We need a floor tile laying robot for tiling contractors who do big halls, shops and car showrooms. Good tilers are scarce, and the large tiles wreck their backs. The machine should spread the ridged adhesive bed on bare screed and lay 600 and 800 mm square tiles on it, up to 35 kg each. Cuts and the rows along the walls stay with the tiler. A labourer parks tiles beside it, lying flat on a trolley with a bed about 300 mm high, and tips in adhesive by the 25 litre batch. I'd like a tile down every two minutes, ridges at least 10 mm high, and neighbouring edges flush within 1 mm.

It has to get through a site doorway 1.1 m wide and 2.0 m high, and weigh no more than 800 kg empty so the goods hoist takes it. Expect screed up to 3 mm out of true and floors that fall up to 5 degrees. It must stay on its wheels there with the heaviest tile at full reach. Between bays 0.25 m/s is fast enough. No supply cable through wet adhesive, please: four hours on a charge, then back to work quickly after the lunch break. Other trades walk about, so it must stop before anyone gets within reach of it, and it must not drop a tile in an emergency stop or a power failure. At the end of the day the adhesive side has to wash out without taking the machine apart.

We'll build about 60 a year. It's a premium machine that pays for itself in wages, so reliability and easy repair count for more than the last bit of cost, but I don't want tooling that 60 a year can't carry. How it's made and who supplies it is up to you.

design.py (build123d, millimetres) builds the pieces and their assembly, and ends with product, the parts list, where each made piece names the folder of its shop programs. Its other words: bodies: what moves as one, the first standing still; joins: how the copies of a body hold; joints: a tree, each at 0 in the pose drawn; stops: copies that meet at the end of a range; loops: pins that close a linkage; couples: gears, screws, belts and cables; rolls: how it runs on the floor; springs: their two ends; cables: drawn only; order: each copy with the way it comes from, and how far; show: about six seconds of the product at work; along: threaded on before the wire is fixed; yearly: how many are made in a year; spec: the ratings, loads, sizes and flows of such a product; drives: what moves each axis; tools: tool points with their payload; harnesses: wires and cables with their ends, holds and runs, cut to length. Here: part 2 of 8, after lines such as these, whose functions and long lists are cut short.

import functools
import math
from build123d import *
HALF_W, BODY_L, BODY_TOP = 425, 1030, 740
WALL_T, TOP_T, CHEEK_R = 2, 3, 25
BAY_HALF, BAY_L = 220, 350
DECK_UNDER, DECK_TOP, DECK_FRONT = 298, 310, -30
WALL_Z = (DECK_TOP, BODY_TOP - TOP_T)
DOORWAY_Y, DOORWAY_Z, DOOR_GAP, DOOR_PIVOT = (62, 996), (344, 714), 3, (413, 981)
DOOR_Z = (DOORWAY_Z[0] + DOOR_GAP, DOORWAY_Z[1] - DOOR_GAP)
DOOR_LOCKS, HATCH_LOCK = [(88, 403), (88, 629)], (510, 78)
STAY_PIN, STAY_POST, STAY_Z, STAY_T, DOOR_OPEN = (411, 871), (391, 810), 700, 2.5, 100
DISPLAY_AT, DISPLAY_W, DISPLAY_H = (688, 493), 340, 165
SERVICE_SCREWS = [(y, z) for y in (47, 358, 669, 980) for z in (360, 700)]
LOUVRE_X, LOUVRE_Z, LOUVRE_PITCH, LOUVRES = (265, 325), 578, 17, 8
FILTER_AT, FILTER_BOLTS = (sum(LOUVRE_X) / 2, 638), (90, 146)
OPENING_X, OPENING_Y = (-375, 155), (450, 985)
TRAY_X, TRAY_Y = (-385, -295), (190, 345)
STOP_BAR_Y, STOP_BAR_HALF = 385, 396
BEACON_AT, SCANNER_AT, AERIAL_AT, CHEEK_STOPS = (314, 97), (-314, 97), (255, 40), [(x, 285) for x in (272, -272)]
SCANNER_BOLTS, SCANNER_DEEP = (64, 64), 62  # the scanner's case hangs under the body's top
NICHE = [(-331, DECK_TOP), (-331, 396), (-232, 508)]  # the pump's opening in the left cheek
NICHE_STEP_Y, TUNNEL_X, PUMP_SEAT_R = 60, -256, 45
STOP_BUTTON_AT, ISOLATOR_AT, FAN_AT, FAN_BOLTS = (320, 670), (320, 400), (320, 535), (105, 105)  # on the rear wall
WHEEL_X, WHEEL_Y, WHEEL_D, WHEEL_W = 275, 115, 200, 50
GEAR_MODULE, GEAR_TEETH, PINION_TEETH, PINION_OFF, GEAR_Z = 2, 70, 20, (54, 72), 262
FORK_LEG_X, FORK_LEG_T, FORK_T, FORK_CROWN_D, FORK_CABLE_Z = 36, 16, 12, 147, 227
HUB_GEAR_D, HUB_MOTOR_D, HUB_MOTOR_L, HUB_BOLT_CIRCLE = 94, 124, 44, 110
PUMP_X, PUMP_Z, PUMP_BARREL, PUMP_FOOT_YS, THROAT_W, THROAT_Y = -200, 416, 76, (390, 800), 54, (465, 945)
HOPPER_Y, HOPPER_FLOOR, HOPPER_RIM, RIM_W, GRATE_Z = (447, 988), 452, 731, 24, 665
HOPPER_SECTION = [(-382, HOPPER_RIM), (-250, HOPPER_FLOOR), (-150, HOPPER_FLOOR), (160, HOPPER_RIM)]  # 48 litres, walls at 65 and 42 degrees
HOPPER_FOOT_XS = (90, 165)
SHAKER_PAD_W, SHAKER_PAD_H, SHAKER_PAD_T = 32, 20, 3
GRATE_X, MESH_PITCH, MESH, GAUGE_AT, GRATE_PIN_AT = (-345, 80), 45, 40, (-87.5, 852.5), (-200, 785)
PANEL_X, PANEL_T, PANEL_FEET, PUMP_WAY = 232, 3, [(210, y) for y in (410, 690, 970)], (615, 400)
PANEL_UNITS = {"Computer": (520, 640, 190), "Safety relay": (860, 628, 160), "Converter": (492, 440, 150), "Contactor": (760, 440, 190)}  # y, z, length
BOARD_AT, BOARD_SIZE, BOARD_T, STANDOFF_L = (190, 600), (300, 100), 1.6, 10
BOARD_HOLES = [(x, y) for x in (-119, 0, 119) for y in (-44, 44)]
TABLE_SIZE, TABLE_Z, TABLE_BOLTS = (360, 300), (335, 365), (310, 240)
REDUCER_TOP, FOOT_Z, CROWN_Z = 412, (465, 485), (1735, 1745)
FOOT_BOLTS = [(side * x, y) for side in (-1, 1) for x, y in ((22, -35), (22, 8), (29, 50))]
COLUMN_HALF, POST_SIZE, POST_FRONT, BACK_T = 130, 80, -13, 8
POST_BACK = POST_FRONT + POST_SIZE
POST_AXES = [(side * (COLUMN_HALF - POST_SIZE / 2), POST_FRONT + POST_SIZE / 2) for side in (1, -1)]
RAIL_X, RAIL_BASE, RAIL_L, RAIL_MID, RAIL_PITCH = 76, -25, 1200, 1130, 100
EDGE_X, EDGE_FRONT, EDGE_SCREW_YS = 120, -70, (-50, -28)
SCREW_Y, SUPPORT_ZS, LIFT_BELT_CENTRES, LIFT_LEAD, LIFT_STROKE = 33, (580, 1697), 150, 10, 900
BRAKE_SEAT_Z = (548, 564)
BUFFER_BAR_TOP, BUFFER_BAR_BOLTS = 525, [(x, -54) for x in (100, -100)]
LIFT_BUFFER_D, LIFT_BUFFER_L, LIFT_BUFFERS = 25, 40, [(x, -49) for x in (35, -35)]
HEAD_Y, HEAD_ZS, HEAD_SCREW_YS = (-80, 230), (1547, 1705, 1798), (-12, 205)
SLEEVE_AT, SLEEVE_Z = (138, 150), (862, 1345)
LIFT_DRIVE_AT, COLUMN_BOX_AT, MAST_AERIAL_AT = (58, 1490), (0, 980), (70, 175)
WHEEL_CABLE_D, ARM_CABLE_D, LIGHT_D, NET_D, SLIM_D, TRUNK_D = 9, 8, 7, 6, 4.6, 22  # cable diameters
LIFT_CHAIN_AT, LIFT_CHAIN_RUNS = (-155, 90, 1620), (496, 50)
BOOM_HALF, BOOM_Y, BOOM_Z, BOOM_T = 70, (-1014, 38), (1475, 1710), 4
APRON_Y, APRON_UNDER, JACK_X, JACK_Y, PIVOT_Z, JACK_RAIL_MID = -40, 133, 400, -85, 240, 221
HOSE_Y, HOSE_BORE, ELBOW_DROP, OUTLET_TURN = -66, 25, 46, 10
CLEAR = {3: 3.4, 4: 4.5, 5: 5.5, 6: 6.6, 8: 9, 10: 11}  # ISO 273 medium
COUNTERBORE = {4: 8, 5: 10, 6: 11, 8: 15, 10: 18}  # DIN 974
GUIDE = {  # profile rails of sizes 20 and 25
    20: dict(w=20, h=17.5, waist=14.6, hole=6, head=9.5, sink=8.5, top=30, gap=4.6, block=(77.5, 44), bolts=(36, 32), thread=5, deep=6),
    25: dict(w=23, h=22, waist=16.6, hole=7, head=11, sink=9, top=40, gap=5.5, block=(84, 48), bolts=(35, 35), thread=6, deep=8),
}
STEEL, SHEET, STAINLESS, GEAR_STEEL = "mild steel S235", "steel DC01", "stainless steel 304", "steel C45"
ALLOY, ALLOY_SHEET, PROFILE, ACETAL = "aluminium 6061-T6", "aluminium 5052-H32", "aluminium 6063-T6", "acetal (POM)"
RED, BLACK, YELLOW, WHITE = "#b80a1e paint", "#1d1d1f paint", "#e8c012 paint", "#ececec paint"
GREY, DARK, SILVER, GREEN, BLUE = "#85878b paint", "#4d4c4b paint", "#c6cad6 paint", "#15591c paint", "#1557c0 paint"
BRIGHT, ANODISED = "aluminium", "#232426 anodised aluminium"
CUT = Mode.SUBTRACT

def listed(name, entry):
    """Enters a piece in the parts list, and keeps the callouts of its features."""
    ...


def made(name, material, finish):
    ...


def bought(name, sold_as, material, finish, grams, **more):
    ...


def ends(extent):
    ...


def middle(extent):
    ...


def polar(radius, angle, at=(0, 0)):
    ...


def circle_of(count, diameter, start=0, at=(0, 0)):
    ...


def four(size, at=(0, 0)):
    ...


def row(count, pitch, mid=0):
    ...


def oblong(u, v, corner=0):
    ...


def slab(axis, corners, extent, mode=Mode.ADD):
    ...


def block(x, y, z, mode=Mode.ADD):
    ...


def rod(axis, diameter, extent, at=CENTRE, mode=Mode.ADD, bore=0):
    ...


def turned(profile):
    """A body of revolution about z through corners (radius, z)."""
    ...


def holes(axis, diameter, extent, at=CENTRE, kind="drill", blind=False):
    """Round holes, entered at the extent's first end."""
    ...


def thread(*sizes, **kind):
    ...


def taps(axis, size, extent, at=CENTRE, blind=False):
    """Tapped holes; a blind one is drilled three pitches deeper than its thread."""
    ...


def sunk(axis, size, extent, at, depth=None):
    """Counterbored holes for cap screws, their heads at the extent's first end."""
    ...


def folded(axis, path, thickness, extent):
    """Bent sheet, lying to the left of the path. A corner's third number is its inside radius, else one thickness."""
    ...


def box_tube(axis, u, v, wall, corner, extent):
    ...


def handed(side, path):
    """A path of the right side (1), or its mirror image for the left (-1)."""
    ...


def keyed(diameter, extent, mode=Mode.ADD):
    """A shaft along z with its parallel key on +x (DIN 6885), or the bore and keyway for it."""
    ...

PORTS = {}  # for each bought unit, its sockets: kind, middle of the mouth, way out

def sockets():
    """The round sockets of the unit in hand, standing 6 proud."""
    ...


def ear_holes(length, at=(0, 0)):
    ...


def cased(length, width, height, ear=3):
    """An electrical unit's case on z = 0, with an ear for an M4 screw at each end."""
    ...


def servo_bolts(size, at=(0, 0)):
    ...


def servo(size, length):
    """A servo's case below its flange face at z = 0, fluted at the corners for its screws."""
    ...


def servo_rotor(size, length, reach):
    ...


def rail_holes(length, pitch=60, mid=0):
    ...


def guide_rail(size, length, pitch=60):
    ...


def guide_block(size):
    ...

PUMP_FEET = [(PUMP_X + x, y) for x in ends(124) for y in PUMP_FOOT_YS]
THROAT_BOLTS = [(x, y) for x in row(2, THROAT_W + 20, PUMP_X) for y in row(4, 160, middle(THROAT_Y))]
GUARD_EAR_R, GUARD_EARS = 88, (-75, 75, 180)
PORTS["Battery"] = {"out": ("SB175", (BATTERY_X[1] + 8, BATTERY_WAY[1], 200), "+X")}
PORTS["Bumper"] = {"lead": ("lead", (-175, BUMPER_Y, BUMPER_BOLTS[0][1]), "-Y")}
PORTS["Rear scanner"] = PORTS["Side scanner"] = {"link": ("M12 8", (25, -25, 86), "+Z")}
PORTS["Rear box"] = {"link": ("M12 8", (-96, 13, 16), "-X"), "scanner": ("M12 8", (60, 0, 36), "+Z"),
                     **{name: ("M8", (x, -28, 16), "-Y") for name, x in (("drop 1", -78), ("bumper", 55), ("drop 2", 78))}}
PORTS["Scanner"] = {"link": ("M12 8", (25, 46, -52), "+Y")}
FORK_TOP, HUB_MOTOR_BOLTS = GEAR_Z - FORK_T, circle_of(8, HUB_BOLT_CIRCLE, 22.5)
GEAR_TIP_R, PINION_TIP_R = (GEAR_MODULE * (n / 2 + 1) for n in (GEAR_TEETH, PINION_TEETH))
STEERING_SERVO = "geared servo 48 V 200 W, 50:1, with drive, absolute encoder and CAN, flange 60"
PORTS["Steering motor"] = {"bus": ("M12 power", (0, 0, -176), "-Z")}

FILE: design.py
@bought("Steering motor shaft", STEERING_SERVO, "steel", "bright steel", 400)
def make_steering_motor_shaft():
    with BuildPart() as part:
        servo_rotor(60, 170, 60)
    return part.part


@made("Fork crown", STEEL, BLACK)
def make_fork_crown():
    with BuildPart() as part:
        rod("Z", FORK_CROWN_D, (0, FORK_T))  # it closes the gear guard from below
        holes("Z", 40, (FORK_T, 0))
        holes("Z", CLEAR[5], (FORK_T, 0), circle_of(8, 65, 22.5))
    return part.part


@made("Fork leg", STEEL, BLACK)
def make_fork_leg():
    with BuildPart() as part:
        top = FORK_TOP - WHEEL_D / 2
        r = HUB_MOTOR_D / 2 + 3
        right = [(r, -r, r), (r, 40, 60), (50, top)]
        slab("X", right + handed(-1, right), (0, FORK_LEG_T))
        holes("X", HUB_GEAR_D + 0.3, (FORK_LEG_T, 0))
        holes("X", 20, (FORK_LEG_T, 0), [(0, FORK_CABLE_Z - WHEEL_D / 2)])
        holes("X", CLEAR[6], (FORK_LEG_T, 0), HUB_MOTOR_BOLTS)
    return part.part


@made("Gear guard", "PA12", "black plastic")
def make_gear_guard():
    with BuildPart() as part:
        z, pinion, ears = (FORK_TOP - 4, DECK_UNDER), [(math.hypot(*PINION_OFF), 0)], [polar(GUARD_EAR_R, angle) for angle in GUARD_EARS]
        rod("Z", FORK_CROWN_D + 12, z)
        rod("Z", 2 * PINION_TIP_R + 12, z, pinion)
        rod("Z", 24, (DECK_UNDER - 4, DECK_UNDER), ears)
        rod("Z", FORK_CROWN_D + 6, z, mode=CUT)
        rod("Z", 2 * PINION_TIP_R + 6, (z[0] + 2.5, z[1]), pinion, CUT)
        holes("Z", CLEAR[4], (DECK_UNDER - 4, DECK_UNDER), ears)
    return part.part


# 70 N m at 0.3 m/s is 215 W. The gearbox lies in the wheel's dish and the motor is flat, so the drive steers within a radius of 129.
WHEEL_DRIVE = "flat wheel drive 48 V 400 W: torque motor 124 of 2 N m (6 peak), planetary 40:1 with wheel bearings for 8 kN, brake, drive, encoder and CAN"
PORTS["Wheel motor"] = {"bus": ("lead", (56, 0, 52), "+Z")}


@bought("Wheel motor", WHEEL_DRIVE, "aluminium", SILVER, 4600)
def make_wheel_motor():
    with BuildPart() as part:
        x, _, z = PORTS["Wheel motor"]["bus"][1]
        rod("X", HUB_GEAR_D - 0.04, (-60, 0))
        rod("X", HUB_MOTOR_D, (0, HUB_MOTOR_L))
        slab("X", oblong(80, 80, -3), (HUB_MOTOR_L, 70))  # brake and drive
        rod("X", 5, (68.5, 70), four((66, 66)), CUT)  # lid screws
        rod("Z", 16, (0, z), [(x, 0)])  # cable gland
        rod("X", 40.1, (-60, -20), mode=CUT)
        taps("X", 6, (0, 12), HUB_MOTOR_BOLTS)
    return part.part


@bought("Wheel motor hub", WHEEL_DRIVE, "steel", "bright steel", 700)
def make_wheel_motor_hub():
    with BuildPart() as part:
        rod("X", 40, (-61, -20.1))
        rod("X", 68, (-70, -60.2))
        rod("X", 29.96, (-76, -70))
        taps("X", 8, (-70, -60.2), circle_of(5, 54))
    return part.part


@bought("Drive wheel", "polyurethane drive wheel 200 x 50, cast iron centre, five holes on 54, 800 kg", "polyurethane", "#26262a plastic", 5200)
def make_drive_wheel():
    with BuildPart() as part:
        half = WHEEL_W / 2
        turned([(15, -half), (WHEEL_D / 2, -half, 6), (WHEEL_D / 2, half, 6), (72, half), (70, 7 - half), (15, 7 - half)])
        holes("Z", CLEAR[8], (-half, 7 - half), circle_of(5, 54))
    return part.part


# Above its preload of 700 N a castor gives 1 mm for each 400 N. The two share the load as the arm slews: on a screed that is 4 out of true, neither takes more than 280 kg.
CASTOR = "spring-loaded swivel castor, top plate 140 x 110, 160 x 40 nylon, travel 12, 500 kg"
CASTOR_D = 160  # wheel diameter
CASTOR_W = 40  # tread width
CASTOR_H = 245  # total height, floor to plate top
CASTOR_PL = 140  # plate length
CASTOR_PW = 110  # plate width
CASTOR_PT = 6  # plate thickness
CASTOR_HX = 105  # bolt holes apart, along the plate's length
CASTOR_HY = 80  # bolt holes apart, along its width
CASTOR_HOLE = 11  # bolt hole
CASTOR_OFF = 50  # axle behind the swivel axis
CASTOR_HUB = 42  # hub length, between the arm's cheeks
CASTOR_AXLE = 12  # axle bolt
CASTOR_T = 5  # sheet thickness of fork and arm
CASTOR_RACE = 86  # diameter of the swivel bearing
CASTOR_RH = 14  # height of the swivel bearing
CASTOR_ARM_W = CASTOR_HUB + 2 * CASTOR_T
CASTOR_CROWN = -CASTOR_PT - CASTOR_RH - CASTOR_T  # the spring's upper seat
CASTOR_PIVOT, CASTOR_STOP, CASTOR_SWING = (50, -97), (15, -97), [0, 6.5]  # the arm's pivot, its stop pin, and the degrees that the pin's hole allows
CASTOR_SPRING_X, CASTOR_SPRING_L = -30, 49.6  # a die spring 40 x 51 of 628 N/mm (ISO 10243), as fitted
CASTOR_SEAT = CASTOR_CROWN - CASTOR_SPRING_L


@bought("Castor plate", CASTOR, "zinc steel", "zinc steel", 900)
def make_castor_plate():
    with BuildPart() as plate:
        with Locations((0, 0, -CASTOR_PT / 2)):
            Box(CASTOR_PL, CASTOR_PW, CASTOR_PT)
        fillet(plate.edges().filter_by(Axis.Z), 10)
        with GridLocations(CASTOR_HX, CASTOR_HY, 2, 2):
            Hole(CASTOR_HOLE / 2)
        with Locations((0, 0, -CASTOR_PT)):  # upper ball race
            Cone(0.36 * CASTOR_RACE, 0.46 * CASTOR_RACE, 0.45 * CASTOR_RH, rotation=(180, 0, 0), align=(Align.CENTER, Align.CENTER, Align.MIN))
        rod("Z", CASTOR_AXLE + 2, (CASTOR_CROWN - 0.2, -CASTOR_PT))  # king pin, riveted under the fork
        rod("Z", CASTOR_AXLE + 7, (CASTOR_CROWN - 4, CASTOR_CROWN - 0.2))
        Cylinder(0.8 * CASTOR_AXLE, CASTOR_PT, mode=Mode.SUBTRACT)  # the pin's head lies sunk in the plate
    return plate.part


@bought("Castor fork", CASTOR, "zinc steel", "zinc steel", 1250)
def make_castor_fork():
    top, inside, (x, z) = CASTOR_CROWN + CASTOR_T, CASTOR_ARM_W + 0.4, CASTOR_PIVOT
    with BuildPart() as fork:
        slab("Y", [(-55, top), (-55, top - 14), (0, z - 15, 12), (x + 17, z - 15, 14), (CASTOR_RACE / 2, top)], inside + 2 * CASTOR_T)  # a crown and two legs
        slab("X", oblong(inside, (-CASTOR_H, CASTOR_CROWN), CASTOR_T), CASTOR_D, CUT)
        with Locations((0, 0, top)):  # lower ball race
            Cone(CASTOR_RACE / 2, 0.46 * CASTOR_RACE, 0.5 * CASTOR_RH, align=(Align.CENTER, Align.CENTER, Align.MIN))
            Cylinder(CASTOR_AXLE / 2 + 1.1, 3 * CASTOR_RH, mode=CUT)
        rod("Y", 14, CASTOR_D, [(CASTOR_STOP[0], CASTOR_STOP[1] + 1.99)], CUT)
        rod("Y", CASTOR_AXLE, inside + 2 * CASTOR_T, [CASTOR_PIVOT])
        rod("Z", 18, (CASTOR_CROWN - 5, CASTOR_CROWN), [(CASTOR_SPRING_X, 0)])  # the spring's spigot
    return fork.part


@bought("Castor arm", CASTOR, "zinc steel", "zinc steel", 850)
def make_castor_arm():
    (x, z), axle = CASTOR_PIVOT, (-CASTOR_OFF, CASTOR_D / 2 - CASTOR_H)
    with BuildPart() as arm:
        slab("Y", [(-55, CASTOR_SEAT), (axle[0] - 18, axle[1] - 30, 15), (x + 13, z - 11, 10), (x + 13, z + 13, 10), (0, CASTOR_SEAT)], CASTOR_ARM_W)  # two cheeks
        slab("Y", [(-80, CASTOR_SEAT - CASTOR_T), (-80, -CASTOR_H), (80, -CASTOR_H), (80, 0), (0, 0), (0, CASTOR_SEAT - CASTOR_T)], CASTOR_HUB, CUT)  # and the spring's seat across them
        rod("Z", 18, (CASTOR_SEAT, CASTOR_SEAT + 5), [(CASTOR_SPRING_X, 0)])
        rod("Y", CASTOR_AXLE + 0.1, CASTOR_ARM_W, [CASTOR_PIVOT], CUT)
        rod("Y", 10, CASTOR_ARM_W + 2 * CASTOR_T, [CASTOR_STOP])
        rod("Y", CASTOR_AXLE, CASTOR_ARM_W, [axle])
        for side in (1, -1):  # bolt head and nut
            slab("Y", circle_of(6, 21, 0, axle), (side * CASTOR_ARM_W / 2, side * (CASTOR_ARM_W / 2 + 5)))
    return arm.part


@bought("Castor spring", CASTOR, "spring steel", YELLOW, 250)
def make_castor_spring():
    with BuildPart() as spring:
        pitch = CASTOR_SPRING_L / 4
        with BuildLine() as coil:
            Helix(pitch, CASTOR_SPRING_L, 15)
        with BuildSketch(Plane.XZ):
            with Locations((15, 0)):
                RectangleRounded(10, 8, 1.5)
        sweep(path=coil.wire(), is_frenet=True)
        block(50, 50, (0, CASTOR_SPRING_L), Mode.INTERSECT)  # ground ends
    return spring.part


@bought("Castor wheel", CASTOR, "PA6", "#dcc6d2 plastic", 540)
def make_castor_wheel():
    with BuildPart() as wheel:
        with Locations(Location((-CASTOR_OFF, 0, CASTOR_D / 2 - CASTOR_H), (90, 0, 0))):
            Cylinder(CASTOR_D / 2, CASTOR_W)
        fillet(wheel.edges().filter_by(GeomType.CIRCLE), 0.16 * CASTOR_W)
        for side in (-1, 1):
            with Locations(Location((-CASTOR_OFF, side * CASTOR_W / 2, CASTOR_D / 2 - CASTOR_H), (90, 0, 0))):
                Cylinder(0.38 * CASTOR_D, 0.06 * CASTOR_W, mode=Mode.SUBTRACT)  # the rim lies in from the tread
                Cylinder(0.33 * CASTOR_D, 0.6 * CASTOR_W, mode=Mode.SUBTRACT)
        with Locations(Location((-CASTOR_OFF, 0, CASTOR_D / 2 - CASTOR_H), (90, 0, 0))):
            Cylinder(0.9 * CASTOR_AXLE + 2, CASTOR_HUB - 0.4)
            Cylinder(CASTOR_AXLE / 2 + 0.1, 2 * CASTOR_HUB, mode=Mode.SUBTRACT)
    return wheel.part


# Adhesive hopper and pump. Both are washed in place: water is pumped through, and leaves by the manifold's opened ends.

RIM_X = (HOPPER_SECTION[0][0] - RIM_W, HOPPER_SECTION[-1][0] + RIM_W)
HOPPER_SLOPE = math.degrees(math.atan2(HOPPER_RIM - HOPPER_FLOOR, HOPPER_SECTION[3][0] - HOPPER_SECTION[2][0]))
GAUGE_WAY = (GAUGE_AT[0], GRATE_Z + 45)


def throat(z):
    slab("Z", oblong(row(2, THROAT_W, PUMP_X), THROAT_Y, 10), z, CUT)
    holes("Z", CLEAR[6], z, THROAT_BOLTS)


@made("Hopper", STAINLESS, RED)
def make_hopper():
    with BuildPart() as part:
        folded("Y", [(RIM_X[0], HOPPER_RIM), *HOPPER_SECTION, (RIM_X[1], HOPPER_RIM)], WALL_T, HOPPER_Y)
        throat((HOPPER_FLOOR + WALL_T, HOPPER_FLOOR))
    return part.part


THROAT_TOP, THROAT_FLANGE_Y = HOPPER_FLOOR - 1.6, (THROAT_Y[0] - 15, THROAT_Y[1] + 15)  # the gasket is squeezed from 2


@made("Throat gasket", "rubber EPDM", "black rubber")
def make_throat_gasket():
    with BuildPart() as part:
        slab("Z", oblong(row(2, 94, PUMP_X), THROAT_FLANGE_Y, 4), (0, 2))
        throat((2, 0))
    return part.part


@bought("Rim gasket", "self-adhesive closed-cell EPDM foam tape 15 x 6, 2300 long", "foam", "black rubber", 30)
def make_rim_gasket():
    with BuildPart() as part:
        for inset, mode in ((2, Mode.ADD), (17, CUT)):  # squeezed to 4 under the body's top, it keeps adhesive and wash water from the electrics
            slab("Z", oblong((RIM_X[0] + inset, RIM_X[1] - inset), (HOPPER_Y[0] - RIM_W + inset, HOPPER_Y[1] + RIM_W - inset), 4), (0, 6), mode)
    return part.part


GRATE_BOLTS = four((360, HOPPER_Y[1] - HOPPER_Y[0] - 32), (middle(GRATE_X), middle(HOPPER_Y)))
GAUGE_BOLTS = circle_of(2, 36)


@made("Hopper grate", STAINLESS, BLACK)
def make_hopper_grate():
    with BuildPart() as part:
        slab("Z", oblong(GRATE_X, (OPENING_Y[0] + 3, OPENING_Y[1] - 3), 6), (0, 3))
        cells = [(x, y) for x in row(9, MESH_PITCH, middle(GRATE_X)) for y in row(11, MESH_PITCH, middle(OPENING_Y))]
        with BuildSketch() as mesh:
            with Locations(*[at for at in cells if at != GAUGE_AT]):
                RectangleRounded(MESH, MESH, 6)
        extrude(mesh.sketch, 3, mode=CUT)
        holes("Z", CLEAR[6], (3, 0), GRATE_BOLTS)
        holes("Z", 24, (3, 0), [GAUGE_AT])  # the level gauge looks down through it
        holes("Z", CLEAR[4], (3, 0), [(GAUGE_AT[0] + x, GAUGE_AT[1] + y) for x, y in GAUGE_BOLTS])
    return part.part


@bought("Grate pin", "weld pin 8 x 70, ISO 13918, stainless", STAINLESS, BLACK, 28)
def make_grate_pin():
    with BuildPart() as part:
        turned([(0, 0), (4, 0), (4, 70, -1), (0, 70)])  # the grate is lifted out by it
    return part.part


@made("Grate lug", STAINLESS, RED)
def make_grate_lug():
    with BuildPart() as part:
        slab("Z", [(-12, -16), (12, -16), (12, 9, 5), (-12, 9, 5)], (-6, 0))
        taps("Z", 6, (0, -6))
    return part.part


def hopper_end(face, rim):
    """An end wall with its part of the rim, cut back to the hopper's slopes but for one leg."""
    (left, _), (low_left, _), (low_right, _), _ = HOPPER_SECTION
    leg, under = HOPPER_FOOT_XS[0] - 20, HOPPER_FLOOR - 3
    folded("X", [rim, (face, rim[1]), (face, DECK_TOP), (face + 30, DECK_TOP)], WALL_T, RIM_X)
    slab("Y", [(RIM_X[0], DECK_TOP), (leg, DECK_TOP), (leg, 635, 10), (low_right + 6, under), (low_left - 6, under), (left, HOPPER_RIM - 20), (RIM_X[0], HOPPER_RIM - 20)], (face, face + 30), CUT)
    holes("Z", CLEAR[6], (DECK_TOP + WALL_T, DECK_TOP), [(x, face + 18) for x in HOPPER_FOOT_XS])


@made("Hopper end", STAINLESS, RED)
def make_hopper_end():
    with BuildPart() as part:
        hopper_end(HOPPER_Y[0] - WALL_T, (HOPPER_Y[0] - RIM_W, HOPPER_RIM))
    return part.part


@made("Hopper back", STAINLESS, RED)
def make_hopper_back():
    with BuildPart() as part:
        hopper_end(HOPPER_Y[1], (HOPPER_Y[1] + RIM_W, HOPPER_RIM + WALL_T))
        holes("Y", 14, (HOPPER_Y[1], HOPPER_Y[1] + WALL_T), [GAUGE_WAY])
    return part.part


@made("Shaker pad", STAINLESS, RED)
def make_shaker_pad():
    with BuildPart() as part:
        half, seat = SHAKER_PAD_W / 2, -SHAKER_PAD_H  # a channel from end wall to end wall, so that the thin slope doesn't flex under the shaker
        folded("X", [(-half, 0), (-half, seat), (half, seat), (half, 0)], SHAKER_PAD_T, HOPPER_Y[1] - HOPPER_Y[0] - 1)
        taps("Z", 4, (seat, seat + SHAKER_PAD_T), ear_holes(80))
    return part.part


PORTS["Hopper shaker"] = {"power": ("M8", (46, 15, 28), "+X")}


@bought("Hopper shaker", "bin vibrator 48 V 15 W, 200 N, sealed", "aluminium", BRIGHT, 400)
def make_hopper_shaker():
    with BuildPart() as part:
        cased(80, 50, 45)  # it makes the adhesive slump down the flatter wall
    return part.part


PUMP = "progressive cavity mortar pump 12 l/min with feed auger, 4 bar pressure switch, dry-run cut-out and 48 V 750 W angle gear motor 15:1, drive and CAN"
PORTS["Pump"] = {"power": ("M40", (140, 944, -8), "-Y"), "bus": ("M12 power", (-76, 844, -4), "-Y"), "shaker": ("M8", (215, 944, -8), "-Y")}


@bought("Pump", PUMP, "steel", "#141414 paint", 22000)
def make_pump():
    with BuildPart() as part:
        rod("Y", PUMP_BARREL, (0, 435))
        for y in (20, 48, 76, 300):
            rod("Y", 100, (y, y + 14))
        rod("Y", 8, (12, 320), circle_of(4, 88, 45))  # tie rods
        slab("Y", oblong(96, (-42, 28), 2), (435, 1022))
        block(94, THROAT_FLANGE_Y, (0, THROAT_TOP - PUMP_Z))
        slab("X", oblong((950, 1022), (-44, 28), -8), (48, 255))  # motor
        block((-96, -48), (850, 950), (-54, 10))  # terminal box
        for y in PUMP_FOOT_YS:
            slab("Y", [(x, z + DECK_TOP - PUMP_Z) for x, z in ((-74, 0), (74, 0), (74, 8), (25, 8), (25, 85), (-25, 85), (-25, 8), (-74, 8))], row(2, 30, y))
        rod("Y", 42, (0, 450), mode=CUT)
        rod("Y", THROAT_W + 2, (450, THROAT_Y[1] + 5), mode=CUT)
        rod("Y", 20.1, (THROAT_Y[1], 1015), mode=CUT)
        slab("Z", oblong(THROAT_W, THROAT_Y, 10), (0, 70), CUT)
        thread("Y", 42, (0, 18), male=False, pitch=2.309)  # G1 1/4
        holes("Z", CLEAR[8], (DECK_TOP - PUMP_Z + 8, DECK_TOP - PUMP_Z), [(x - PUMP_X, y) for x, y in PUMP_FEET])
        taps("Z", 6, (THROAT_TOP - PUMP_Z, THROAT_TOP - PUMP_Z - 14), [(x - PUMP_X, y) for x, y in THROAT_BOLTS])
        sockets()
    return part.part


@bought("Pump rotor", PUMP, "stainless steel", "stainless steel", 3600)
def make_pump_rotor():
    with BuildPart() as part:
        rod("Y", 20, (100, 1014.9))
        rod("Y", 30, (100, 320))
        for y in row(12, 42, middle(THROAT_Y)):  # auger flights along the hopper's whole floor
            rod("Y", THROAT_W - 2, (y, y + 4))
    return part.part


def elbow(leg):
    """A hose elbow: it comes along -y from the origin and turns down."""
    with BuildLine(Plane.YZ) as path:
        FilletPolyline((0, 0), (-leg, 0), (-leg, -ELBOW_DROP), radius=26)
    with BuildSketch(Plane.XZ) as section:
        Circle(16)
        Circle(HOSE_BORE / 2, mode=CUT)
    sweep(section.sketch, path.wire())


@bought("Outlet coupling", "lever hose coupling with 90 degree elbow, G1 1/4 to hose 25, stainless", "stainless steel", "chrome", 800)
def make_outlet_coupling():
    with BuildPart() as part:
        elbow(-HOSE_Y)
        rod("Y", 42, (0, 16), bore=HOSE_BORE)
        rod("Y", 60, (-36, 0), bore=HOSE_BORE)
        for side in (1, -1):  # cam levers with their pull rings
            block((side * 26, side * 38), (-34, -6), 10)
            rod("Y", 30, (-24, -19), [(side * 34, 17)], bore=22)
        thread("Y", 42, (0, 16), pitch=2.309)
    return part.part


# Body

BODY_FEET = [(side * (HALF_W - 60), y) for side in (1, -1) for y in (45, 800, 1005)]


def sensor_seat(axis, extent, at):
    """The cable hole and two M4 screw holes under a sensor or lamp."""
    holes(axis, 14, extent, [at])
    holes(axis, CLEAR[4], extent, sensor_screws(at))


def sensor_screws(at=(0, 0)):
    return [(u, at[1]) for u in row(2, 26, at[0])]


JACK_PLUG_AT, NICHE_TOP = (JACK_X - 18, 409), NICHE[-1][1]


def side_wall(side):
    folded("Z", handed(side, [(BAY_HALF, 0), (HALF_W, 0, CHEEK_R - WALL_T), (HALF_W, BODY_L), (HALF_W - 40, BODY_L)]), WALL_T, WALL_Z)
    for k in range(LOUVRES):
        slab("Y", oblong([side * x for x in LOUVRE_X], row(2, 9, LOUVRE_Z + k * LOUVRE_PITCH), 1), (0, WALL_T), CUT)
    holes("Y", 28, (0, WALL_T), [(side * JACK_PLUG_AT[0], JACK_PLUG_AT[1])])  # for the plug of the spreader's jack
    holes("Y", CLEAR[4], (0, WALL_T), four(FILTER_BOLTS, (side * FILTER_AT[0], FILTER_AT[1])))


@made("Right wall", SHEET, RED)
def make_right_wall():
    with BuildPart() as part:
        side_wall(1)
        block((HALF_W - WALL_T, HALF_W), DOORWAY_Y, DOORWAY_Z, CUT)
    return part.part


@made("Left wall", SHEET, RED)
def make_left_wall():
    with BuildPart() as part:
        side_wall(-1)
        slab("Y", [*NICHE, (-BAY_HALF, NICHE_TOP), (-BAY_HALF, DECK_TOP)], (0, WALL_T), CUT)
        slab("X", oblong((DOORWAY_Y[0], 965), (375, 685), 10), (-HALF_W, WALL_T - HALF_W), CUT)  # to the pump, the steering motor and the power board's fuses
        holes("X", CLEAR[5], (-HALF_W, WALL_T - HALF_W), SERVICE_SCREWS)
    return part.part


@made("Service panel", ALLOY_SHEET, RED)
def make_service_panel():
    with BuildPart() as part:
        slab("X", oblong((32, 995), (345, 715), 8), (-WALL_T, 0))
        holes("X", CLEAR[5], (-WALL_T, 0), SERVICE_SCREWS)
    return part.part


@bought("Louvre filter", "inlet filter 106 x 162, mat G3 in a frame with threaded inserts, IP54", "ABS", "black plastic", 70)
def make_louvre_filter():
    with BuildPart() as part:
        slab("Y", oblong(106, 162, 4), (0, 12))
        block(70, (0, 3), 134, CUT)
        taps("Y", 4, (0, 9), four(FILTER_BOLTS))
    return part.part


# A welded liner parts the pump's wet niche from the electrics: a hood as wide as the opening, a step, a tunnel past the steering motor, and a back that closes on the pump's barrel.

NICHE_SLOPE = (NICHE[2][1] - NICHE[1][1]) / (NICHE[2][0] - NICHE[1][0])
TUNNEL = [(TUNNEL_X, DECK_TOP), (TUNNEL_X, NICHE_TOP - NICHE_SLOPE * (NICHE[2][0] - TUNNEL_X)), NICHE[2]]
NICHE_SEAM, SADDLE_Y = (-BAY_HALF - WALL_T, NICHE_TOP), BAY_L + 2 * WALL_T + 0.3


@made("Niche hood", SHEET, BLACK)
def make_niche_hood():
    with BuildPart() as part:
        folded("Y", [*NICHE, NICHE_SEAM], WALL_T, (WALL_T, NICHE_STEP_Y))
    return part.part


@made("Niche step", SHEET, BLACK)
def make_niche_step():
    with BuildPart() as part:
        (outer, knee), (inner, top) = NICHE[1], TUNNEL[1]
        slab("Y", [(outer - WALL_T, DECK_TOP), (inner - WALL_T, DECK_TOP), (inner - WALL_T, top + 0.5), (outer - WALL_T, knee + 0.5)], (0, WALL_T))
    return part.part


@made("Niche wall", SHEET, BLACK)
def make_niche_wall():
    with BuildPart() as part:
        folded("Y", [*TUNNEL, NICHE_SEAM], WALL_T, (NICHE_STEP_Y, BAY_L + WALL_T))
    return part.part


@made("Niche back", SHEET, BLACK)
def make_niche_back():
    with BuildPart() as part:
        slab("Y", oblong((TUNNEL_X - 6, PUMP_X + 70), (DECK_TOP, NICHE_TOP + 6), 2), (0, WALL_T))
        slab("Y", oblong(row(2, 2 * PUMP_SEAT_R, PUMP_X), (0, PUMP_Z + PUMP_SEAT_R), PUMP_SEAT_R), (0, WALL_T), CUT)  # it comes down over the pump with the body
    return part.part


@made("Pump saddle", SHEET, BLACK)
def make_pump_saddle():
    with BuildPart() as part:
        block(2 * PUMP_SEAT_R + 30, (0, 3), (DECK_TOP, PUMP_Z))  # closes the back's slot under the pump
        rod("Y", 2 * PUMP_SEAT_R, (0, 3), [(0, PUMP_Z)], CUT)
    return part.part


@bought("Pump collar", "self-adhesive closed-cell EPDM foam tape 30 x 10, 270 long", "foam", "black rubber", 12, flexible=True)
def make_pump_collar():
    with BuildPart() as part:
        rod("Y", PUMP_BARREL + 20, 30, bore=PUMP_BARREL)  # wound round the barrel, and squeezed to 7 by back and saddle
    return part.part


@made("Bearing cover", SHEET, BLACK)
def make_bearing_cover():
    with BuildPart() as part:
        slab("Z", oblong((TUNNEL_X + 0.3, -BAY_HALF), row(2, 104, WHEEL_Y), 2), (0, WALL_T))  # over the part of the steering's hole that lies in the tunnel
    return part.part

@made("Rear wall", SHEET, RED)
def make_rear_wall():
    with BuildPart() as part:
        y = (0, -WALL_T)
        block(2 * (HALF_W - 40), y, WALL_Z)
        for at in (STOP_BUTTON_AT, ISOLATOR_AT):
            holes("Y", 36, y, [at])
            holes("Y", CLEAR[4], y, four((48, 48), at))
        for z in row(6, 14, FAN_AT[1]):
            slab("Y", oblong(row(2, 80, FAN_AT[0]), row(2, 8, z), 4), y, CUT)
        holes("Y", CLEAR[4], y, four(FAN_BOLTS, FAN_AT))
        holes("Y", 25, y, [REAR_WAY])
    return part.part


def board_posts(side):
    return [(BOARD_AT[0] + side * x, BOARD_AT[1] + y) for x, y in BOARD_HOLES]


TRUNK_WAY, SPREADER_WAY, REAR_WAY = (318, 345), (235, 395), (262, 345)


@made("Bay wall", SHEET, RED)
def make_bay_wall():
    with BuildPart() as part:
        folded("Z", [(-BAY_HALF, WALL_T), (-BAY_HALF, BAY_L), (BAY_HALF, BAY_L), (BAY_HALF, WALL_T)], WALL_T, WALL_Z)
        block((-BAY_HALF - WALL_T, PUMP_X + 55), (0, BAY_L + WALL_T), (DECK_TOP, NICHE_TOP), CUT)
        holes("X", 32, (BAY_HALF, BAY_HALF + WALL_T), [TRUNK_WAY])
        holes("X", 25, (BAY_HALF, BAY_HALF + WALL_T), [SPREADER_WAY])
        for side in (1, -1):
            holes("X", 5.4, (side * BAY_HALF, side * (BAY_HALF + WALL_T)), board_posts(side), "ream")
    return part.part


@made("Body top", SHEET, RED)
def make_body_top():
    with BuildPart() as part:
        z = (0, -TOP_T)
        right = [(BAY_HALF, BAY_L, 2), (BAY_HALF, 0), (HALF_W, 0, CHEEK_R), (HALF_W, BODY_L, 4)]
        slab("Z", right + handed(-1, right), z)
        slab("Z", oblong(OPENING_X, OPENING_Y, 2), z, CUT)
        slab("Z", oblong(TRAY_X, TRAY_Y, 2), z, CUT)
        for at in (BEACON_AT, AERIAL_AT, *CHEEK_STOPS):
            sensor_seat("Z", z, at)
        holes("Z", 73, z, [SCANNER_AT])
        holes("Z", CLEAR[4], z, four(SCANNER_BOLTS, SCANNER_AT))
    return part.part


@made("Tool tray", SHEET, RED)
def make_tool_tray():
    with BuildPart() as part:
        folded("Y", [(TRAY_X[1], 0), (TRAY_X[1], -35), (TRAY_X[0], -35), (TRAY_X[0], 0)], WALL_T, TRAY_Y)
    return part.part


@made("Tool tray end", SHEET, RED)
def make_tool_tray_end():
    with BuildPart() as part:
        block((TRAY_X[0] - WALL_T, TRAY_X[1] + WALL_T), (0, WALL_T), (-35 - WALL_T, 0))
    return part.part


@made("Stop bar", STEEL, RED)
def make_stop_bar():
    with BuildPart() as part:
        box_tube("X", 50, (0, 30), 2, 3, 2 * STOP_BAR_HALF)
    return part.part


@bought("Bar plug", "ribbed tube plug 50 x 30", "LDPE", "white plastic", 10)
def make_bar_plug():
    with BuildPart() as part:
        slab("X", oblong(50, 30, 3), (0, 4))
        slab("X", oblong(46, 26, 1), (-14, 0))
        block((-14, 0), 41, 21, CUT)
        block((3.4, 4), 44, 24, CUT)
    return part.part


@made("Body foot", STEEL, RED)
def make_body_foot():
    with BuildPart() as part:
        slab("Z", [(-14, -18, 4), (60 - WALL_T, -18), (60 - WALL_T, 18), (-14, 18, 4)], (0, 8))
        taps("Z", 8, (8, 0))
    return part.part


@made("Weld lug", STEEL, RED)
def make_weld_lug():
    with BuildPart() as part:
        wall = HALF_W - WALL_T - DOOR_PIVOT[0]
        slab("Z", [(-12, -14, 5), (wall, -14), (wall, 14), (-12, 14, 5)], (0, 6))  # for the door's pivots
        taps("Z", 6, (6, 0))
    return part.part


DISPLAY_SCREWS = four((DISPLAY_W - 14, DISPLAY_H - 40), DISPLAY_AT)


@made("Door", SHEET, RED)
def make_door():
    with BuildPart() as part:
        low, high = DOOR_Z
        x = (HALF_W, HALF_W - WALL_T)
        folded("Y", [(HALF_W - 24, low), (HALF_W, low), (HALF_W, high), (HALF_W - 24, high)], WALL_T, (DOORWAY_Y[0] + DOOR_GAP, DOORWAY_Y[1] - DOOR_GAP))
        slab("X", oblong(row(2, DISPLAY_W - 28, DISPLAY_AT[0]), row(2, DISPLAY_H - 18, DISPLAY_AT[1]), 1), x, CUT)
        holes("X", 16.2, x, DOOR_LOCKS)
        holes("X", CLEAR[4], x, DISPLAY_SCREWS)
        for z in ((low, low + WALL_T), (high, high - WALL_T)):
            holes("Z", 8.2, z, [DOOR_PIVOT])
        holes("Z", CLEAR[6], (high, high - WALL_T), [STAY_PIN])
    return part.part


def swung(points, angle):
    return [polar(math.hypot(*p), angle + math.degrees(math.atan2(p[1], p[0]))) for p in points]


def stay_span(opening):
    """From the stay's pin on the door to its post, with the door open by that angle."""
    pin, post = ((x - DOOR_PIVOT[0], y - DOOR_PIVOT[1]) for x, y in (STAY_PIN, STAY_POST))
    return math.dist(*swung([pin], opening), post)


@made("Door stay", STAINLESS, "stainless steel")
def make_door_stay():
    with BuildPart() as part:
        shut, wide = stay_span(0), round(stay_span(DOOR_OPEN), 1)
        slab("Z", oblong((-10, wide + 14), 20, 10), (0, STAY_T))  # a wave washer brakes it, and the slot's end stops the door
        holes("Z", 8.2, (STAY_T, 0))
        slab("Z", oblong((shut - 7, wide + 4.1), 8.2, 4.1), (0, STAY_T), CUT)
    return part.part


@made("Door stay post", STEEL, RED)
def make_door_stay_post():
    with BuildPart() as part:
        block(16, 16, (STAY_Z + 3, WALL_Z[1]))
        taps("Z", 6, (STAY_Z + 3, STAY_Z + 13), blind=True)
    return part.part


@listed("Wave washer", {"bought": "DIN137 M8", "finish": "black steel"})
def make_wave_washer():
    with BuildPart() as part:
        rod("Z", 16, (0, 0.5), bore=8.4)  # 1.6 high when free
    return part.part


PORTS["Display"] = {"link": ("M12 8", (DISPLAY_W / 2 - 16, 0, -18), "+X")}


@bought("Display", "touch panel 14 inch wide, 24 V 12 W, IP65 front, Ethernet", "ABS", "#18191b plastic", 1500)
def make_display():
    with BuildPart() as part:
        slab("Z", oblong(DISPLAY_W, DISPLAY_H, 3), (0, 7))
        block(DISPLAY_W - 44, DISPLAY_H - 30, (5.5, 7), CUT)
        block((15 - DISPLAY_W / 2, DISPLAY_W / 2 - 22), DISPLAY_H - 20, (-30, 0))
        taps("Z", 4, (0, 5), four((DISPLAY_W - 14, DISPLAY_H - 40)))
        sockets()
    return part.part


def sensor_foot():
    taps("Z", 4, (0, 7), sensor_screws())


for lamp_or_sensor in ("Beacon", "Aerial", "Cheek stop", "Sonar", "Mast aerial", "Lidar", "Camera", "Edge sensor"):
    PORTS[lamp_or_sensor] = {"lead": ("lead", (0, 0, 0), "-Z")}


@bought("Beacon", "LED signal beacon with sounder, 24 V 3 W", "PC", "white plastic", 180)
def make_beacon():
    with BuildPart() as part:
        turned([(0, 0), (42, 0), (42, 4, 2), (27, 5), (27, 46, 4), (20, 46), (20, 88, 4), (0, 88)])
        rod("Z", 5, (3, 6.5), circle_of(3, 69, 60))  # screw heads of its base
        sensor_foot()
    return part.part


@bought("Aerial", "flat radio remote receiver, 24 V 1 W", "ABS", "white plastic", 40)
def make_aerial():
    with BuildPart() as part:
        slab("Z", oblong(40, 44, 3), (0, 11))
        sensor_foot()
    return part.part


PORTS["Level gauge"] = {"link": ("M8", (0, 34, GAUGE_WAY[1] - GRATE_Z - 3), "+Y")}


@bought("Level gauge", "radar level sensor 24 V 2 W, IP69K", "aluminium", "#3f4148 paint", 380)
def make_level_gauge():
    with BuildPart() as part:
        slab("Z", oblong(56, 56, -5), (0, 72))
        block((26, 28), 10, (20, 72), CUT)
        rod("Z", 22, (70, 72), mode=CUT)
        taps("Z", 4, (0, 7), GAUGE_BOLTS)
        sockets()
    return part.part


@bought("Cheek stop", "low emergency stop button 30, two NC contacts, IP67", "PC", "red plastic", 40)
def make_cheek_stop():
    with BuildPart() as part:
        turned([(0, 0), (18, 0), (18, 8, 1), (9, 8), (9, 11), (15, 11), (15, 17, 4), (0, 17)])
        sensor_foot()
    return part.part


@bought("Sonar", "ultrasonic distance sensor, 24 V 1 W", "PBT", "white plastic", 30)
def make_sonar():
    with BuildPart() as part:
        slab("Z", oblong(36, 22, 4), (0, 9))
        rod("Z", 18, (9, 14))
        sensor_foot()
    return part.part


PORTS["Stop button"] = {"lead": ("lead", (0, 0, 0), "-Z")}
PORTS["Isolator"] = {"in": ("screw", (-9, 0, 0), "-Z"), "out": ("screw", (9, 0, 0), "-Z")}


@bought("Stop button", "emergency stop button 40, two NC contacts, in a surface housing", "PC", "red plastic", 160)
def make_stop_button():
    with BuildPart() as part:
        slab("Z", oblong(64, 64, 6), (0, 36))
        turned([(0, 36), (12, 36), (12, 48), (20, 48), (20, 60, 6), (0, 60)])
        taps("Z", 4, (0, 8), four((48, 48)))
    return part.part


@bought("Isolator", "battery isolator switch 48 V 150 A, surface mounting", "PA6", "black plastic", 260)
def make_isolator():
    with BuildPart() as part:
        slab("Z", oblong(68, 68, 6), (0, 36))
        rod("Z", 48, (36, 42))
        slab("Z", oblong(12, 52, 4), (42, 58))
        taps("Z", 4, (0, 8), four((48, 48)))
    return part.part


PORTS["Fan"] = {"lead": ("lead", (-50, 30, 25), "+Z")}


@bought("Fan filter", "fan guard 120 with filter mat G3, IP54", "ABS", "black plastic", 50)
def make_fan_filter():
    with BuildPart() as part:
        slab("Z", oblong(124, 124, 6), (0, 10))  # the fan blows in through it, so air leaves the body by every gap
        for y in row(8, 11):
            block(90, row(2, 6, y), (7, 10), CUT)
        holes("Z", CLEAR[4], (10, 0), four(FAN_BOLTS))
    return part.part


@bought("Fan", "filter fan 120 x 25, 24 V 4 W", "PBT", "black plastic", 190)
def make_fan():
    with BuildPart() as part:
        slab("Z", oblong(120, 120, 6), (0, 25))
        rod("Z", 114, (0, 25), mode=CUT, bore=44)
        for size in ((116, 6), (6, 116)):
            block(*size, (21, 25))
        taps("Z", 4, (0, 10), four(FAN_BOLTS))
    return part.part


# Electrics

@made("Electrical panel", "galvanised steel DX51D", "zinc steel")
def make_electrical_panel():
    with BuildPart() as part:
        folded("Y", [(PANEL_X - 36, DECK_TOP), (PANEL_X, DECK_TOP), (PANEL_X, 708), (PANEL_X - 24, 708)], PANEL_T, (390, 1000))
        slab("X", oblong((370, 407), (480, 540), 8), (PANEL_X, PANEL_X - PANEL_T), CUT)  # keeps the edge clear of the left board's feed
        holes("Z", CLEAR[6], (DECK_TOP + PANEL_T, DECK_TOP), PANEL_FEET)
        holes("X", 32, (PANEL_X, PANEL_X - PANEL_T), [PUMP_WAY])
        taps("X", 4, (PANEL_X, PANEL_X - PANEL_T), [h for y, z, length in PANEL_UNITS.values() for h in ear_holes(length, (y, z))])
    return part.part


PORTS["Computer"] = {name: (kind, (x, y, 56), "+Z") for y, kind, names in ((30, "M8", ("spare", "gauge", "aerial", "beacon")), (-30, "M12 8", ("bus", "net", "display", "safety")))
                     for name, x in zip(names, row(4, 40))}
PORTS["Computer"]["bus"] = ("M12 power", *PORTS["Computer"]["bus"][1:])
PORTS["Safety relay"] = {name: ("M12 power" if name == "brakes" else "M12 8" if name in ("link", "rear", "front", "side") else "M8", (x, y, 56), "+Z")
                         for y, names in ((-18, ("link", "coil", "sonar 1", "sonar 2", "fan", "stop")), (18, ("brakes", "cheek 1", "cheek 2", "rear", "front", "side"))) for name, x in zip(names, row(6, 26))}
PORTS["Converter"] = {"in": ("M12 power", (28, 0, 46), "+Z"), "out": ("M23", (-40, 0, 46), "+Z")}
PORTS["Contactor"] = {"plus": ("screw", (65, -25, 50), "+Z"), "minus": ("screw", (25, -25, 50), "+Z"), "aux": ("M12 power", (-25, -25, 56), "+Z"), "pump": ("screw", (-70, -25, 50), "+Z"),
                      "lift": ("screw", (-70, 25, 50), "+Z"), "right": ("screw", (-35, 25, 50), "+Z"), "left": ("screw", (0, 25, 50), "+Z"), "coil": ("M8", (35, 25, 56), "+Z")}


@bought("Computer", "fanless industrial computer 24 V 40 W with CAN, Ethernet switch and IO-Link ports", "aluminium", DARK, 2200)
def make_computer():
    with BuildPart() as part:
        cased(PANEL_UNITS["Computer"][2], 120, 50)
        for y in row(4, 8):
            block(200, row(2, 4, y), (42, 50), CUT)
    return part.part


@bought("Safety relay", "programmable two-channel safety relay 24 V 3 W, PL e, with sensor inputs, delayed 6 A contacts and fan output", "PA6", "yellow plastic", 500)
def make_safety_relay():
    with BuildPart() as part:
        cased(PANEL_UNITS["Safety relay"][2], 76, 50)
    return part.part


@bought("Converter", "DC converter 48 V to 24 V 480 W, fused", "aluminium", BRIGHT, 1050)
def make_converter():
    with BuildPart() as part:
        cased(PANEL_UNITS["Converter"][2], 90, 40)
    return part.part


@bought("Contactor", "DC contactor unit 48 V 150 A: two contactors in series with mirror contacts, precharge, slow branch fuses 50, 30, 30, 30 and 15 A, minus bar, coils 24 V", "PA6", "grey plastic", 1700)
def make_contactor():
    with BuildPart() as part:
        cased(PANEL_UNITS["Contactor"][2], 90, 50)
    return part.part


@made("Power board", "FR4", "green plastic")
def make_power_board():
    with BuildPart() as part:
        block(*BOARD_SIZE, (0, BOARD_T))
        holes("Z", 3.2, (BOARD_T, 0), BOARD_HOLES)
    return part.part


def grommet(hole, wall, bore):
    turned([(bore / 2, -3), (hole / 2 + 2, -3), (hole / 2 + 2, 0), (hole / 2, 0), (hole / 2, wall), (hole / 2 + 2, wall), (hole / 2 + 2, wall + 3), (bore / 2, wall + 3)])


@bought("Fork grommet", "split cable grommet for hole 20, wall 16, cable 9", "rubber", "black rubber", 6)
def make_fork_grommet():
    with BuildPart() as part:
        grommet(20, FORK_LEG_T, WHEEL_CABLE_D + 0.1)
    return part.part


@bought("Trunk grommet", "split cable grommet for hole 32, wall 2, bundle 22", "rubber", "black rubber", 5)
def make_trunk_grommet():
    with BuildPart() as part:
        grommet(32, WALL_T, TRUNK_D)
    return part.part


@bought("Cable grommet", "split cable grommet for hole 25, wall 2, cable 7", "rubber", "black rubber", 6)
def make_cable_grommet():
    with BuildPart() as part:
        grommet(25, WALL_T, LIGHT_D + 0.1)
    return part.part


@bought("Cover grommet", "split cable grommet for hole 14, wall 2, cable 7", "rubber", "black rubber", 2)
def make_cover_grommet():
    with BuildPart() as part:
        grommet(14, WALL_T, LIGHT_D + 0.1)
    return part.part


@bought("Lead grommet", "split cable grommet for hole 14, wall 2, cable 4.6", "rubber", "black rubber", 2)
def make_lead_grommet():
    with BuildPart() as part:
        grommet(14, WALL_T, SLIM_D + 0.1)
    return part.part


@bought("Plug grommet", "open grommet for hole 28, wall 2, bore 24", "rubber", "black rubber", 2)
def make_plug_grommet():
    with BuildPart() as part:
        grommet(28, WALL_T, 24)
    return part.part


@bought("Panel grommet", "open grommet for hole 32, wall 3, bore 27", "rubber", "black rubber", 3)
def make_panel_grommet():
    with BuildPart() as part:
        grommet(32, PANEL_T, 27)
    return part.part


@bought("Deck grommet", "open grommet for hole 32, wall 12, bore 27", "rubber", "black rubber", 6)
def make_deck_grommet():
    with BuildPart() as part:
        grommet(32, DECK_TOP - DECK_UNDER, 27)
    return part.part


@bought("Battery grommet", "open grommet for hole 56, wall 12, bore 50", "rubber", "black rubber", 12)
def make_battery_grommet():
    with BuildPart() as part:
        grommet(56, DECK_TOP - DECK_UNDER, 50)
    return part.part


@bought("Boom grommet", "open grommet for hole 40, wall 4, bore 34", "rubber", "black rubber", 5)
def make_boom_grommet():
    with BuildPart() as part:
        grommet(40, BOOM_T, 34)
    return part.part


@bought("Tie mount", "self-adhesive mount 19 x 19 for cable ties to 4.8", "PA6", "black plastic", 1)
def make_tie_mount():
    with BuildPart() as part:
        slab("Z", oblong(19, 19, 2), (0, 1.5))
        block(10, 6, (1.5, 4.5))
        block(6, 6, (1.5, 3.3), CUT)
    return part.part


# ---------------------------------------------------------------- Turntable and column

REDUCER_BOLTS, OUTPUT_BOLTS = circle_of(12, 168, 15), circle_of(6, 100, 30)


@made("Table riser", ALLOY, BLACK)
def make_table_riser():
    with BuildPart() as part:
        block(40, TABLE_SIZE[1] - 20, (DECK_TOP, TABLE_Z[0]))
        holes("Z", CLEAR[10], (TABLE_Z[0], DECK_TOP), [(0, y) for y in ends(TABLE_BOLTS[1])])
    return part.part


@made("Turntable plate", STEEL, "#5c5b58 paint")
def make_turntable_plate():
    with BuildPart() as part:
        z = TABLE_Z[::-1]
        slab("Z", oblong(*TABLE_SIZE, -8), z)
        holes("Z", 150, z, kind="bore")
        taps("Z", 8, z, REDUCER_BOLTS)
        sunk("Z", 10, z, four(TABLE_BOLTS))
    return part.part


REDUCER = "cycloidal reducer size 60, 121:1, 600 N m, with sealed angular contact main bearings for 2000 N m"


@bought("Reducer case", REDUCER, "steel", "grey steel", 4600)
def make_reducer_case():
    with BuildPart() as part:
        seat = TABLE_Z[1]
        turned([(35, seat - 42), (74.98, seat - 42, -1), (74.98, seat), (91.5, seat), (91.5, seat + 22), (75, seat + 22), (75, seat + 40), (66.05, seat + 40), (66.05, seat + 30), (70.05, seat + 30),
                (70.05, seat - 24), (20, seat - 24), (20, seat - 38), (35, seat - 38)])
        holes("Z", CLEAR[8], (seat + 22, seat), REDUCER_BOLTS)
        taps("Z", 6, (seat - 42, seat - 28), servo_bolts(80))
    return part.part


@bought("Reducer output", REDUCER, "steel", "bright steel", 4100)
def make_reducer_output():
    with BuildPart() as part:
        seat = TABLE_Z[1]
        turned([(16.1, seat - 23.95), (70, seat - 23.95), (70, seat + 29.95), (66, seat + 29.95), (66, REDUCER_TOP), (0, REDUCER_TOP), (0, seat + 20.1), (16.1, seat + 20.1)])
        taps("Z", 10, (REDUCER_TOP, REDUCER_TOP - 22), OUTPUT_BOLTS)
    return part.part


@bought("Reducer input gear", REDUCER, "steel", "bright steel", 250)
def make_reducer_input_gear():
    with BuildPart() as part:
        seat = TABLE_Z[1]
        turned([(0, seat - 37), (16, seat - 37), (16, seat + 20), (0, seat + 20)])
        keyed(19, (seat - 37, seat - 2), CUT)
    return part.part


SLEW_SERVO = "servo 48 V 750 W, 2.4 N m, with brake, drive, absolute encoder and CAN, flange 80"
PORTS["Slew motor"] = {"bus": ("M12 power", (-46, 0, -130), "-X")}


@bought("Slew motor", SLEW_SERVO, "aluminium", BLACK, 2900)
def make_slew_motor():
    with BuildPart() as part:
        servo(80, 170)
    return part.part


@bought("Slew rotor", SLEW_SERVO, "steel", "bright steel", 900)
def make_slew_rotor():
    with BuildPart() as part:
        servo_rotor(80, 170, 40)
    return part.part


@made("Turntable housing", ALLOY, "#6a6965 paint")
def make_turntable_housing():
    with BuildPart() as part:
        turned([(94, TABLE_Z[1] + 2), (98, TABLE_Z[1] + 2), (98, REDUCER_TOP + 6, 9), (24.97, REDUCER_TOP + 6), (24.97, REDUCER_TOP + 10, -0.5), (15, REDUCER_TOP + 10), (15, REDUCER_TOP), (80, REDUCER_TOP), (94, REDUCER_TOP - 6)])
        holes("Z", CLEAR[10], (REDUCER_TOP + 6, REDUCER_TOP), OUTPUT_BOLTS)
    return part.part


@made("Turntable flange", ALLOY, BRIGHT)
def make_turntable_flange():
    with BuildPart() as part:
        under, top = REDUCER_TOP + 6, FOOT_Z[0]
        turned([(12.5, under + 5), (25, under + 5), (25, under, -0.8), (90, under, -1), (90, under + 13, -1), (76, under + 13), (76, top - 8, -1), (70, top - 8), (70, top), (12.5, top)])
        sunk("Z", 10, (top, under), OUTPUT_BOLTS, 20)
        taps("Z", 10, (top, top - 22), FOOT_BOLTS, blind=True)
        holes("Y", 10, (-76, -64), [(0, under + 26)], blind=True)  # takes the pin that the slew's zero is set by
    return part.part


@made("Column foot", STEEL, RED)
def make_column_foot():
    with BuildPart() as part:
        z = FOOT_Z[::-1]
        block(2 * COLUMN_HALF, (EDGE_FRONT + 8, POST_BACK + BACK_T), z)
        holes("Z", CLEAR[10], z, FOOT_BOLTS)
        holes("Z", 30, z, POST_AXES)  # the posts drain through them
        holes("Z", CLEAR[6], z, [(x, y) for x in ends(2 * EDGE_X) for y in EDGE_SCREW_YS])
        taps("Z", 6, z, BUFFER_BAR_BOLTS)
    return part.part


POST_L, POST_MID = CROWN_Z[0] - FOOT_Z[1], (CROWN_Z[0] + FOOT_Z[1]) / 2


@made("Column post", STEEL, RED)
def make_column_post():
    with BuildPart() as part:
        box_tube("Z", POST_SIZE, POST_SIZE, 4, 6, POST_L)
    return part.part


@made("Rail seat", STEEL, RED)
def make_rail_seat():
    with BuildPart() as part:
        block(40, (RAIL_BASE - 3, POST_FRONT), POST_L)
        block((-20, GUIDE[25]["w"] / 2), (RAIL_BASE - 3, RAIL_BASE), POST_L, CUT)  # both seats and their shoulders are milled in one setting, after welding
        taps("Y", 6, (RAIL_BASE, POST_FRONT), [(0, z - POST_MID) for z in rail_holes(RAIL_L, RAIL_PITCH, RAIL_MID)])
    return part.part


SUPPORT_BOLTS = [(x, z) for x in ends(70) for z in (SUPPORT_ZS[0], *row(2, 19, SUPPORT_ZS[1]))]  # BF20 and BK20
BRAKE_SEAT_BOLTS = [(x, middle(BRAKE_SEAT_Z)) for x in ends(84)]
SLEEVE_ARM_Z, CHAIN_ARM_Z = SLEEVE_Z[1] - 20, LIFT_CHAIN_AT[2] - LIFT_CHAIN_RUNS[0] + 12


@made("Column back", STEEL, RED)
def make_column_back():
    with BuildPart() as part:
        y = (POST_BACK + BACK_T, POST_BACK)
        block(2 * COLUMN_HALF - 20, y, (FOOT_Z[1], CROWN_Z[0]))
        taps("Y", 8, y, SUPPORT_BOLTS)
        holes("Y", CLEAR[6], y, BRAKE_SEAT_BOLTS)
        slab("Y", oblong(64, (FOOT_Z[1] + 8, BRAKE_SEAT_Z[0] + 4), 4), y, CUT)  # room for the brake, the encoder and their leads
        taps("Y", 6, y, [(x, SLEEVE_ARM_Z) for x in (60, 85)] + [(x, CHAIN_ARM_Z) for x in (-110, -85)])
        taps("Y", 4, y, ear_holes(96, LIFT_DRIVE_AT) + ear_holes(130, COLUMN_BOX_AT))
    return part.part


LIFT_MOTOR_Y, LIFT_MOTOR_Z = SCREW_Y + LIFT_BELT_CENTRES, CROWN_Z[0] - 10
TENSION_BOLTS = (102, 48)


@made("Lift motor plate", STEEL, BLACK)
def make_lift_motor_plate():
    with BuildPart() as part:
        slab("Z", oblong(120, 88, 6), (0, 10))
        holes("Z", 70.3, (10, 0))
        taps("Z", 6, (10, 0), servo_bolts(80))
        taps("Z", 8, (10, 0), four(TENSION_BOLTS))
    return part.part


@made("Column crown", STEEL, RED)
def make_column_crown():
    with BuildPart() as part:
        z = CROWN_Z[::-1]
        block(2 * COLUMN_HALF, (EDGE_FRONT + 8, HEAD_Y[1] - 3), z)
        slab("Z", oblong(44, (EDGE_FRONT - 30, SCREW_Y + 22), 22), z, CUT)  # the ball screw goes in from the front
        holes("Z", 70.3, z, [(0, LIFT_MOTOR_Y)])
        holes("Z", 20, z, [MAST_AERIAL_AT])
        taps("Z", 6, CROWN_Z, LIFT_BUFFERS)
        holes("Z", 56, z, POST_AXES)  # lightening
        holes("Z", CLEAR[6], z, [(x, y) for x in ends(2 * EDGE_X) for y in EDGE_SCREW_YS])
        for x, y in four(TENSION_BOLTS, (0, LIFT_MOTOR_Y)):  # the motor slides 8 in to free the belt, and 2 out to tension it
            slab("Z", oblong(row(2, CLEAR[8], x), (y - 12.5, y + 6.5), 4.5), z, CUT)
        taps("Y", 4, (EDGE_FRONT + 8, EDGE_FRONT + 20), [(x, middle(CROWN_Z)) for x in ends(160)], blind=True)
        for side in (1, -1):
            taps("X", 4, (side * COLUMN_HALF, side * (COLUMN_HALF - 10)), [(y, middle(CROWN_Z)) for y in HEAD_SCREW_YS], blind=True)
    return part.part


@made("Edge strip", ALLOY, BRIGHT)
def make_edge_strip():
    with BuildPart() as part:
        block(20, (EDGE_FRONT, POST_FRONT), POST_L - 0.1)
        for side in (1, -1):
            block((side * 8, side * 10), row(2, 10.5, middle(EDGE_SCREW_YS)), POST_L, CUT)
        for end in (1, -1):
            taps("Z", 6, (end * (POST_L / 2 - 0.05), end * (POST_L / 2 - 18)), [(0, y) for y in EDGE_SCREW_YS], blind=True)
    return part.part


@made("Corner lug", ALLOY, "#d9a521 paint")
def make_corner_lug():
    with BuildPart() as part:
        slab("Y", [(-20, 0), (20, 0), (20, -3), (2, -34), (-2, -34), (-20, -3)], (EDGE_FRONT, -38))
        holes("Z", CLEAR[6], (0, -34), [(0, EDGE_SCREW_YS[0])])
        holes("Z", COUNTERBORE[6], (-34, -10), [(0, EDGE_SCREW_YS[0])], "counterbore", True)
    return part.part


@made("Buffer bar", ALLOY, BRIGHT)
def make_buffer_bar():
    with BuildPart() as part:
        seat, top, face = FOOT_Z[1], BUFFER_BAR_TOP, EDGE_FRONT + 6
        slab("X", [(EDGE_FRONT, seat - 18), (EDGE_FRONT + 8, seat - 18), (EDGE_FRONT + 8, seat), (-44, seat), (-44, seat + 14), (-36, seat + 14), (-36, top), (face, top), (face, seat + 14), (EDGE_FRONT, seat + 14)], 2 * EDGE_X - 21)
        for z in (seat - 9, seat + 6):
            block(2 * EDGE_X, (EDGE_FRONT, EDGE_FRONT + 2), row(2, 6.5, z), CUT)
        sunk("Z", 6, (top, seat), BUFFER_BAR_BOLTS)
        taps("Z", 6, (top, top - 12), LIFT_BUFFERS, blind=True)
        holes("Y", 4, (face, face + 6), [(x, top - 12) for x in row(8, 24)], blind=True)
    return part.part


def buffer(diameter, length):
    turned([(0, -10), (3, -10), (3, 0), (diameter / 2, 0), (diameter / 2, length, 2), (0, length)])
    thread("Z", 6, (0, -10))


@bought("Lift buffer", "polyurethane buffer 25 x 40, 90 Shore A, 380 N/mm, with M6 stud", "rubber", "black rubber", 30)
def make_lift_buffer():
    with BuildPart() as part:
        buffer(LIFT_BUFFER_D, LIFT_BUFFER_L)
    return part.part


LIFT_GUIDE = "profile rail 25, 1200 long, holes at 100, with two wiped carriages, 26.5 kN"


@bought("Lift rail", LIFT_GUIDE, "bearing steel", "ground steel", 3850)
def make_lift_rail():
    with BuildPart() as part:
        guide_rail(25, RAIL_L, RAIL_PITCH)
    return part.part


@bought("Lift block", LIFT_GUIDE, "bearing steel", "ground steel", 510)
def make_lift_block():
    with BuildPart() as part:
        guide_block(25)
    return part.part


LIFT_SCREW = "ball screw and nut 25 x 10, thread 1090 long, 29 kN, with paired angular contact support BK20 and floating support BF20"
LIFT_THREAD = (SUPPORT_ZS[0] + 14, SUPPORT_ZS[1] - 17.5)
BRAKE_D, BRAKE_L, BRAKE_HUB, BRAKE_BOLTS = 87, 42.3, (6, 24), circle_of(3, 72, 270)
BRAKE_HUB_Z = (BRAKE_SEAT_Z[0] - BRAKE_HUB[1], BRAKE_SEAT_Z[0] - BRAKE_HUB[0])
NUT_ANGLES = (0, 45, 135, 180, 225, 315)
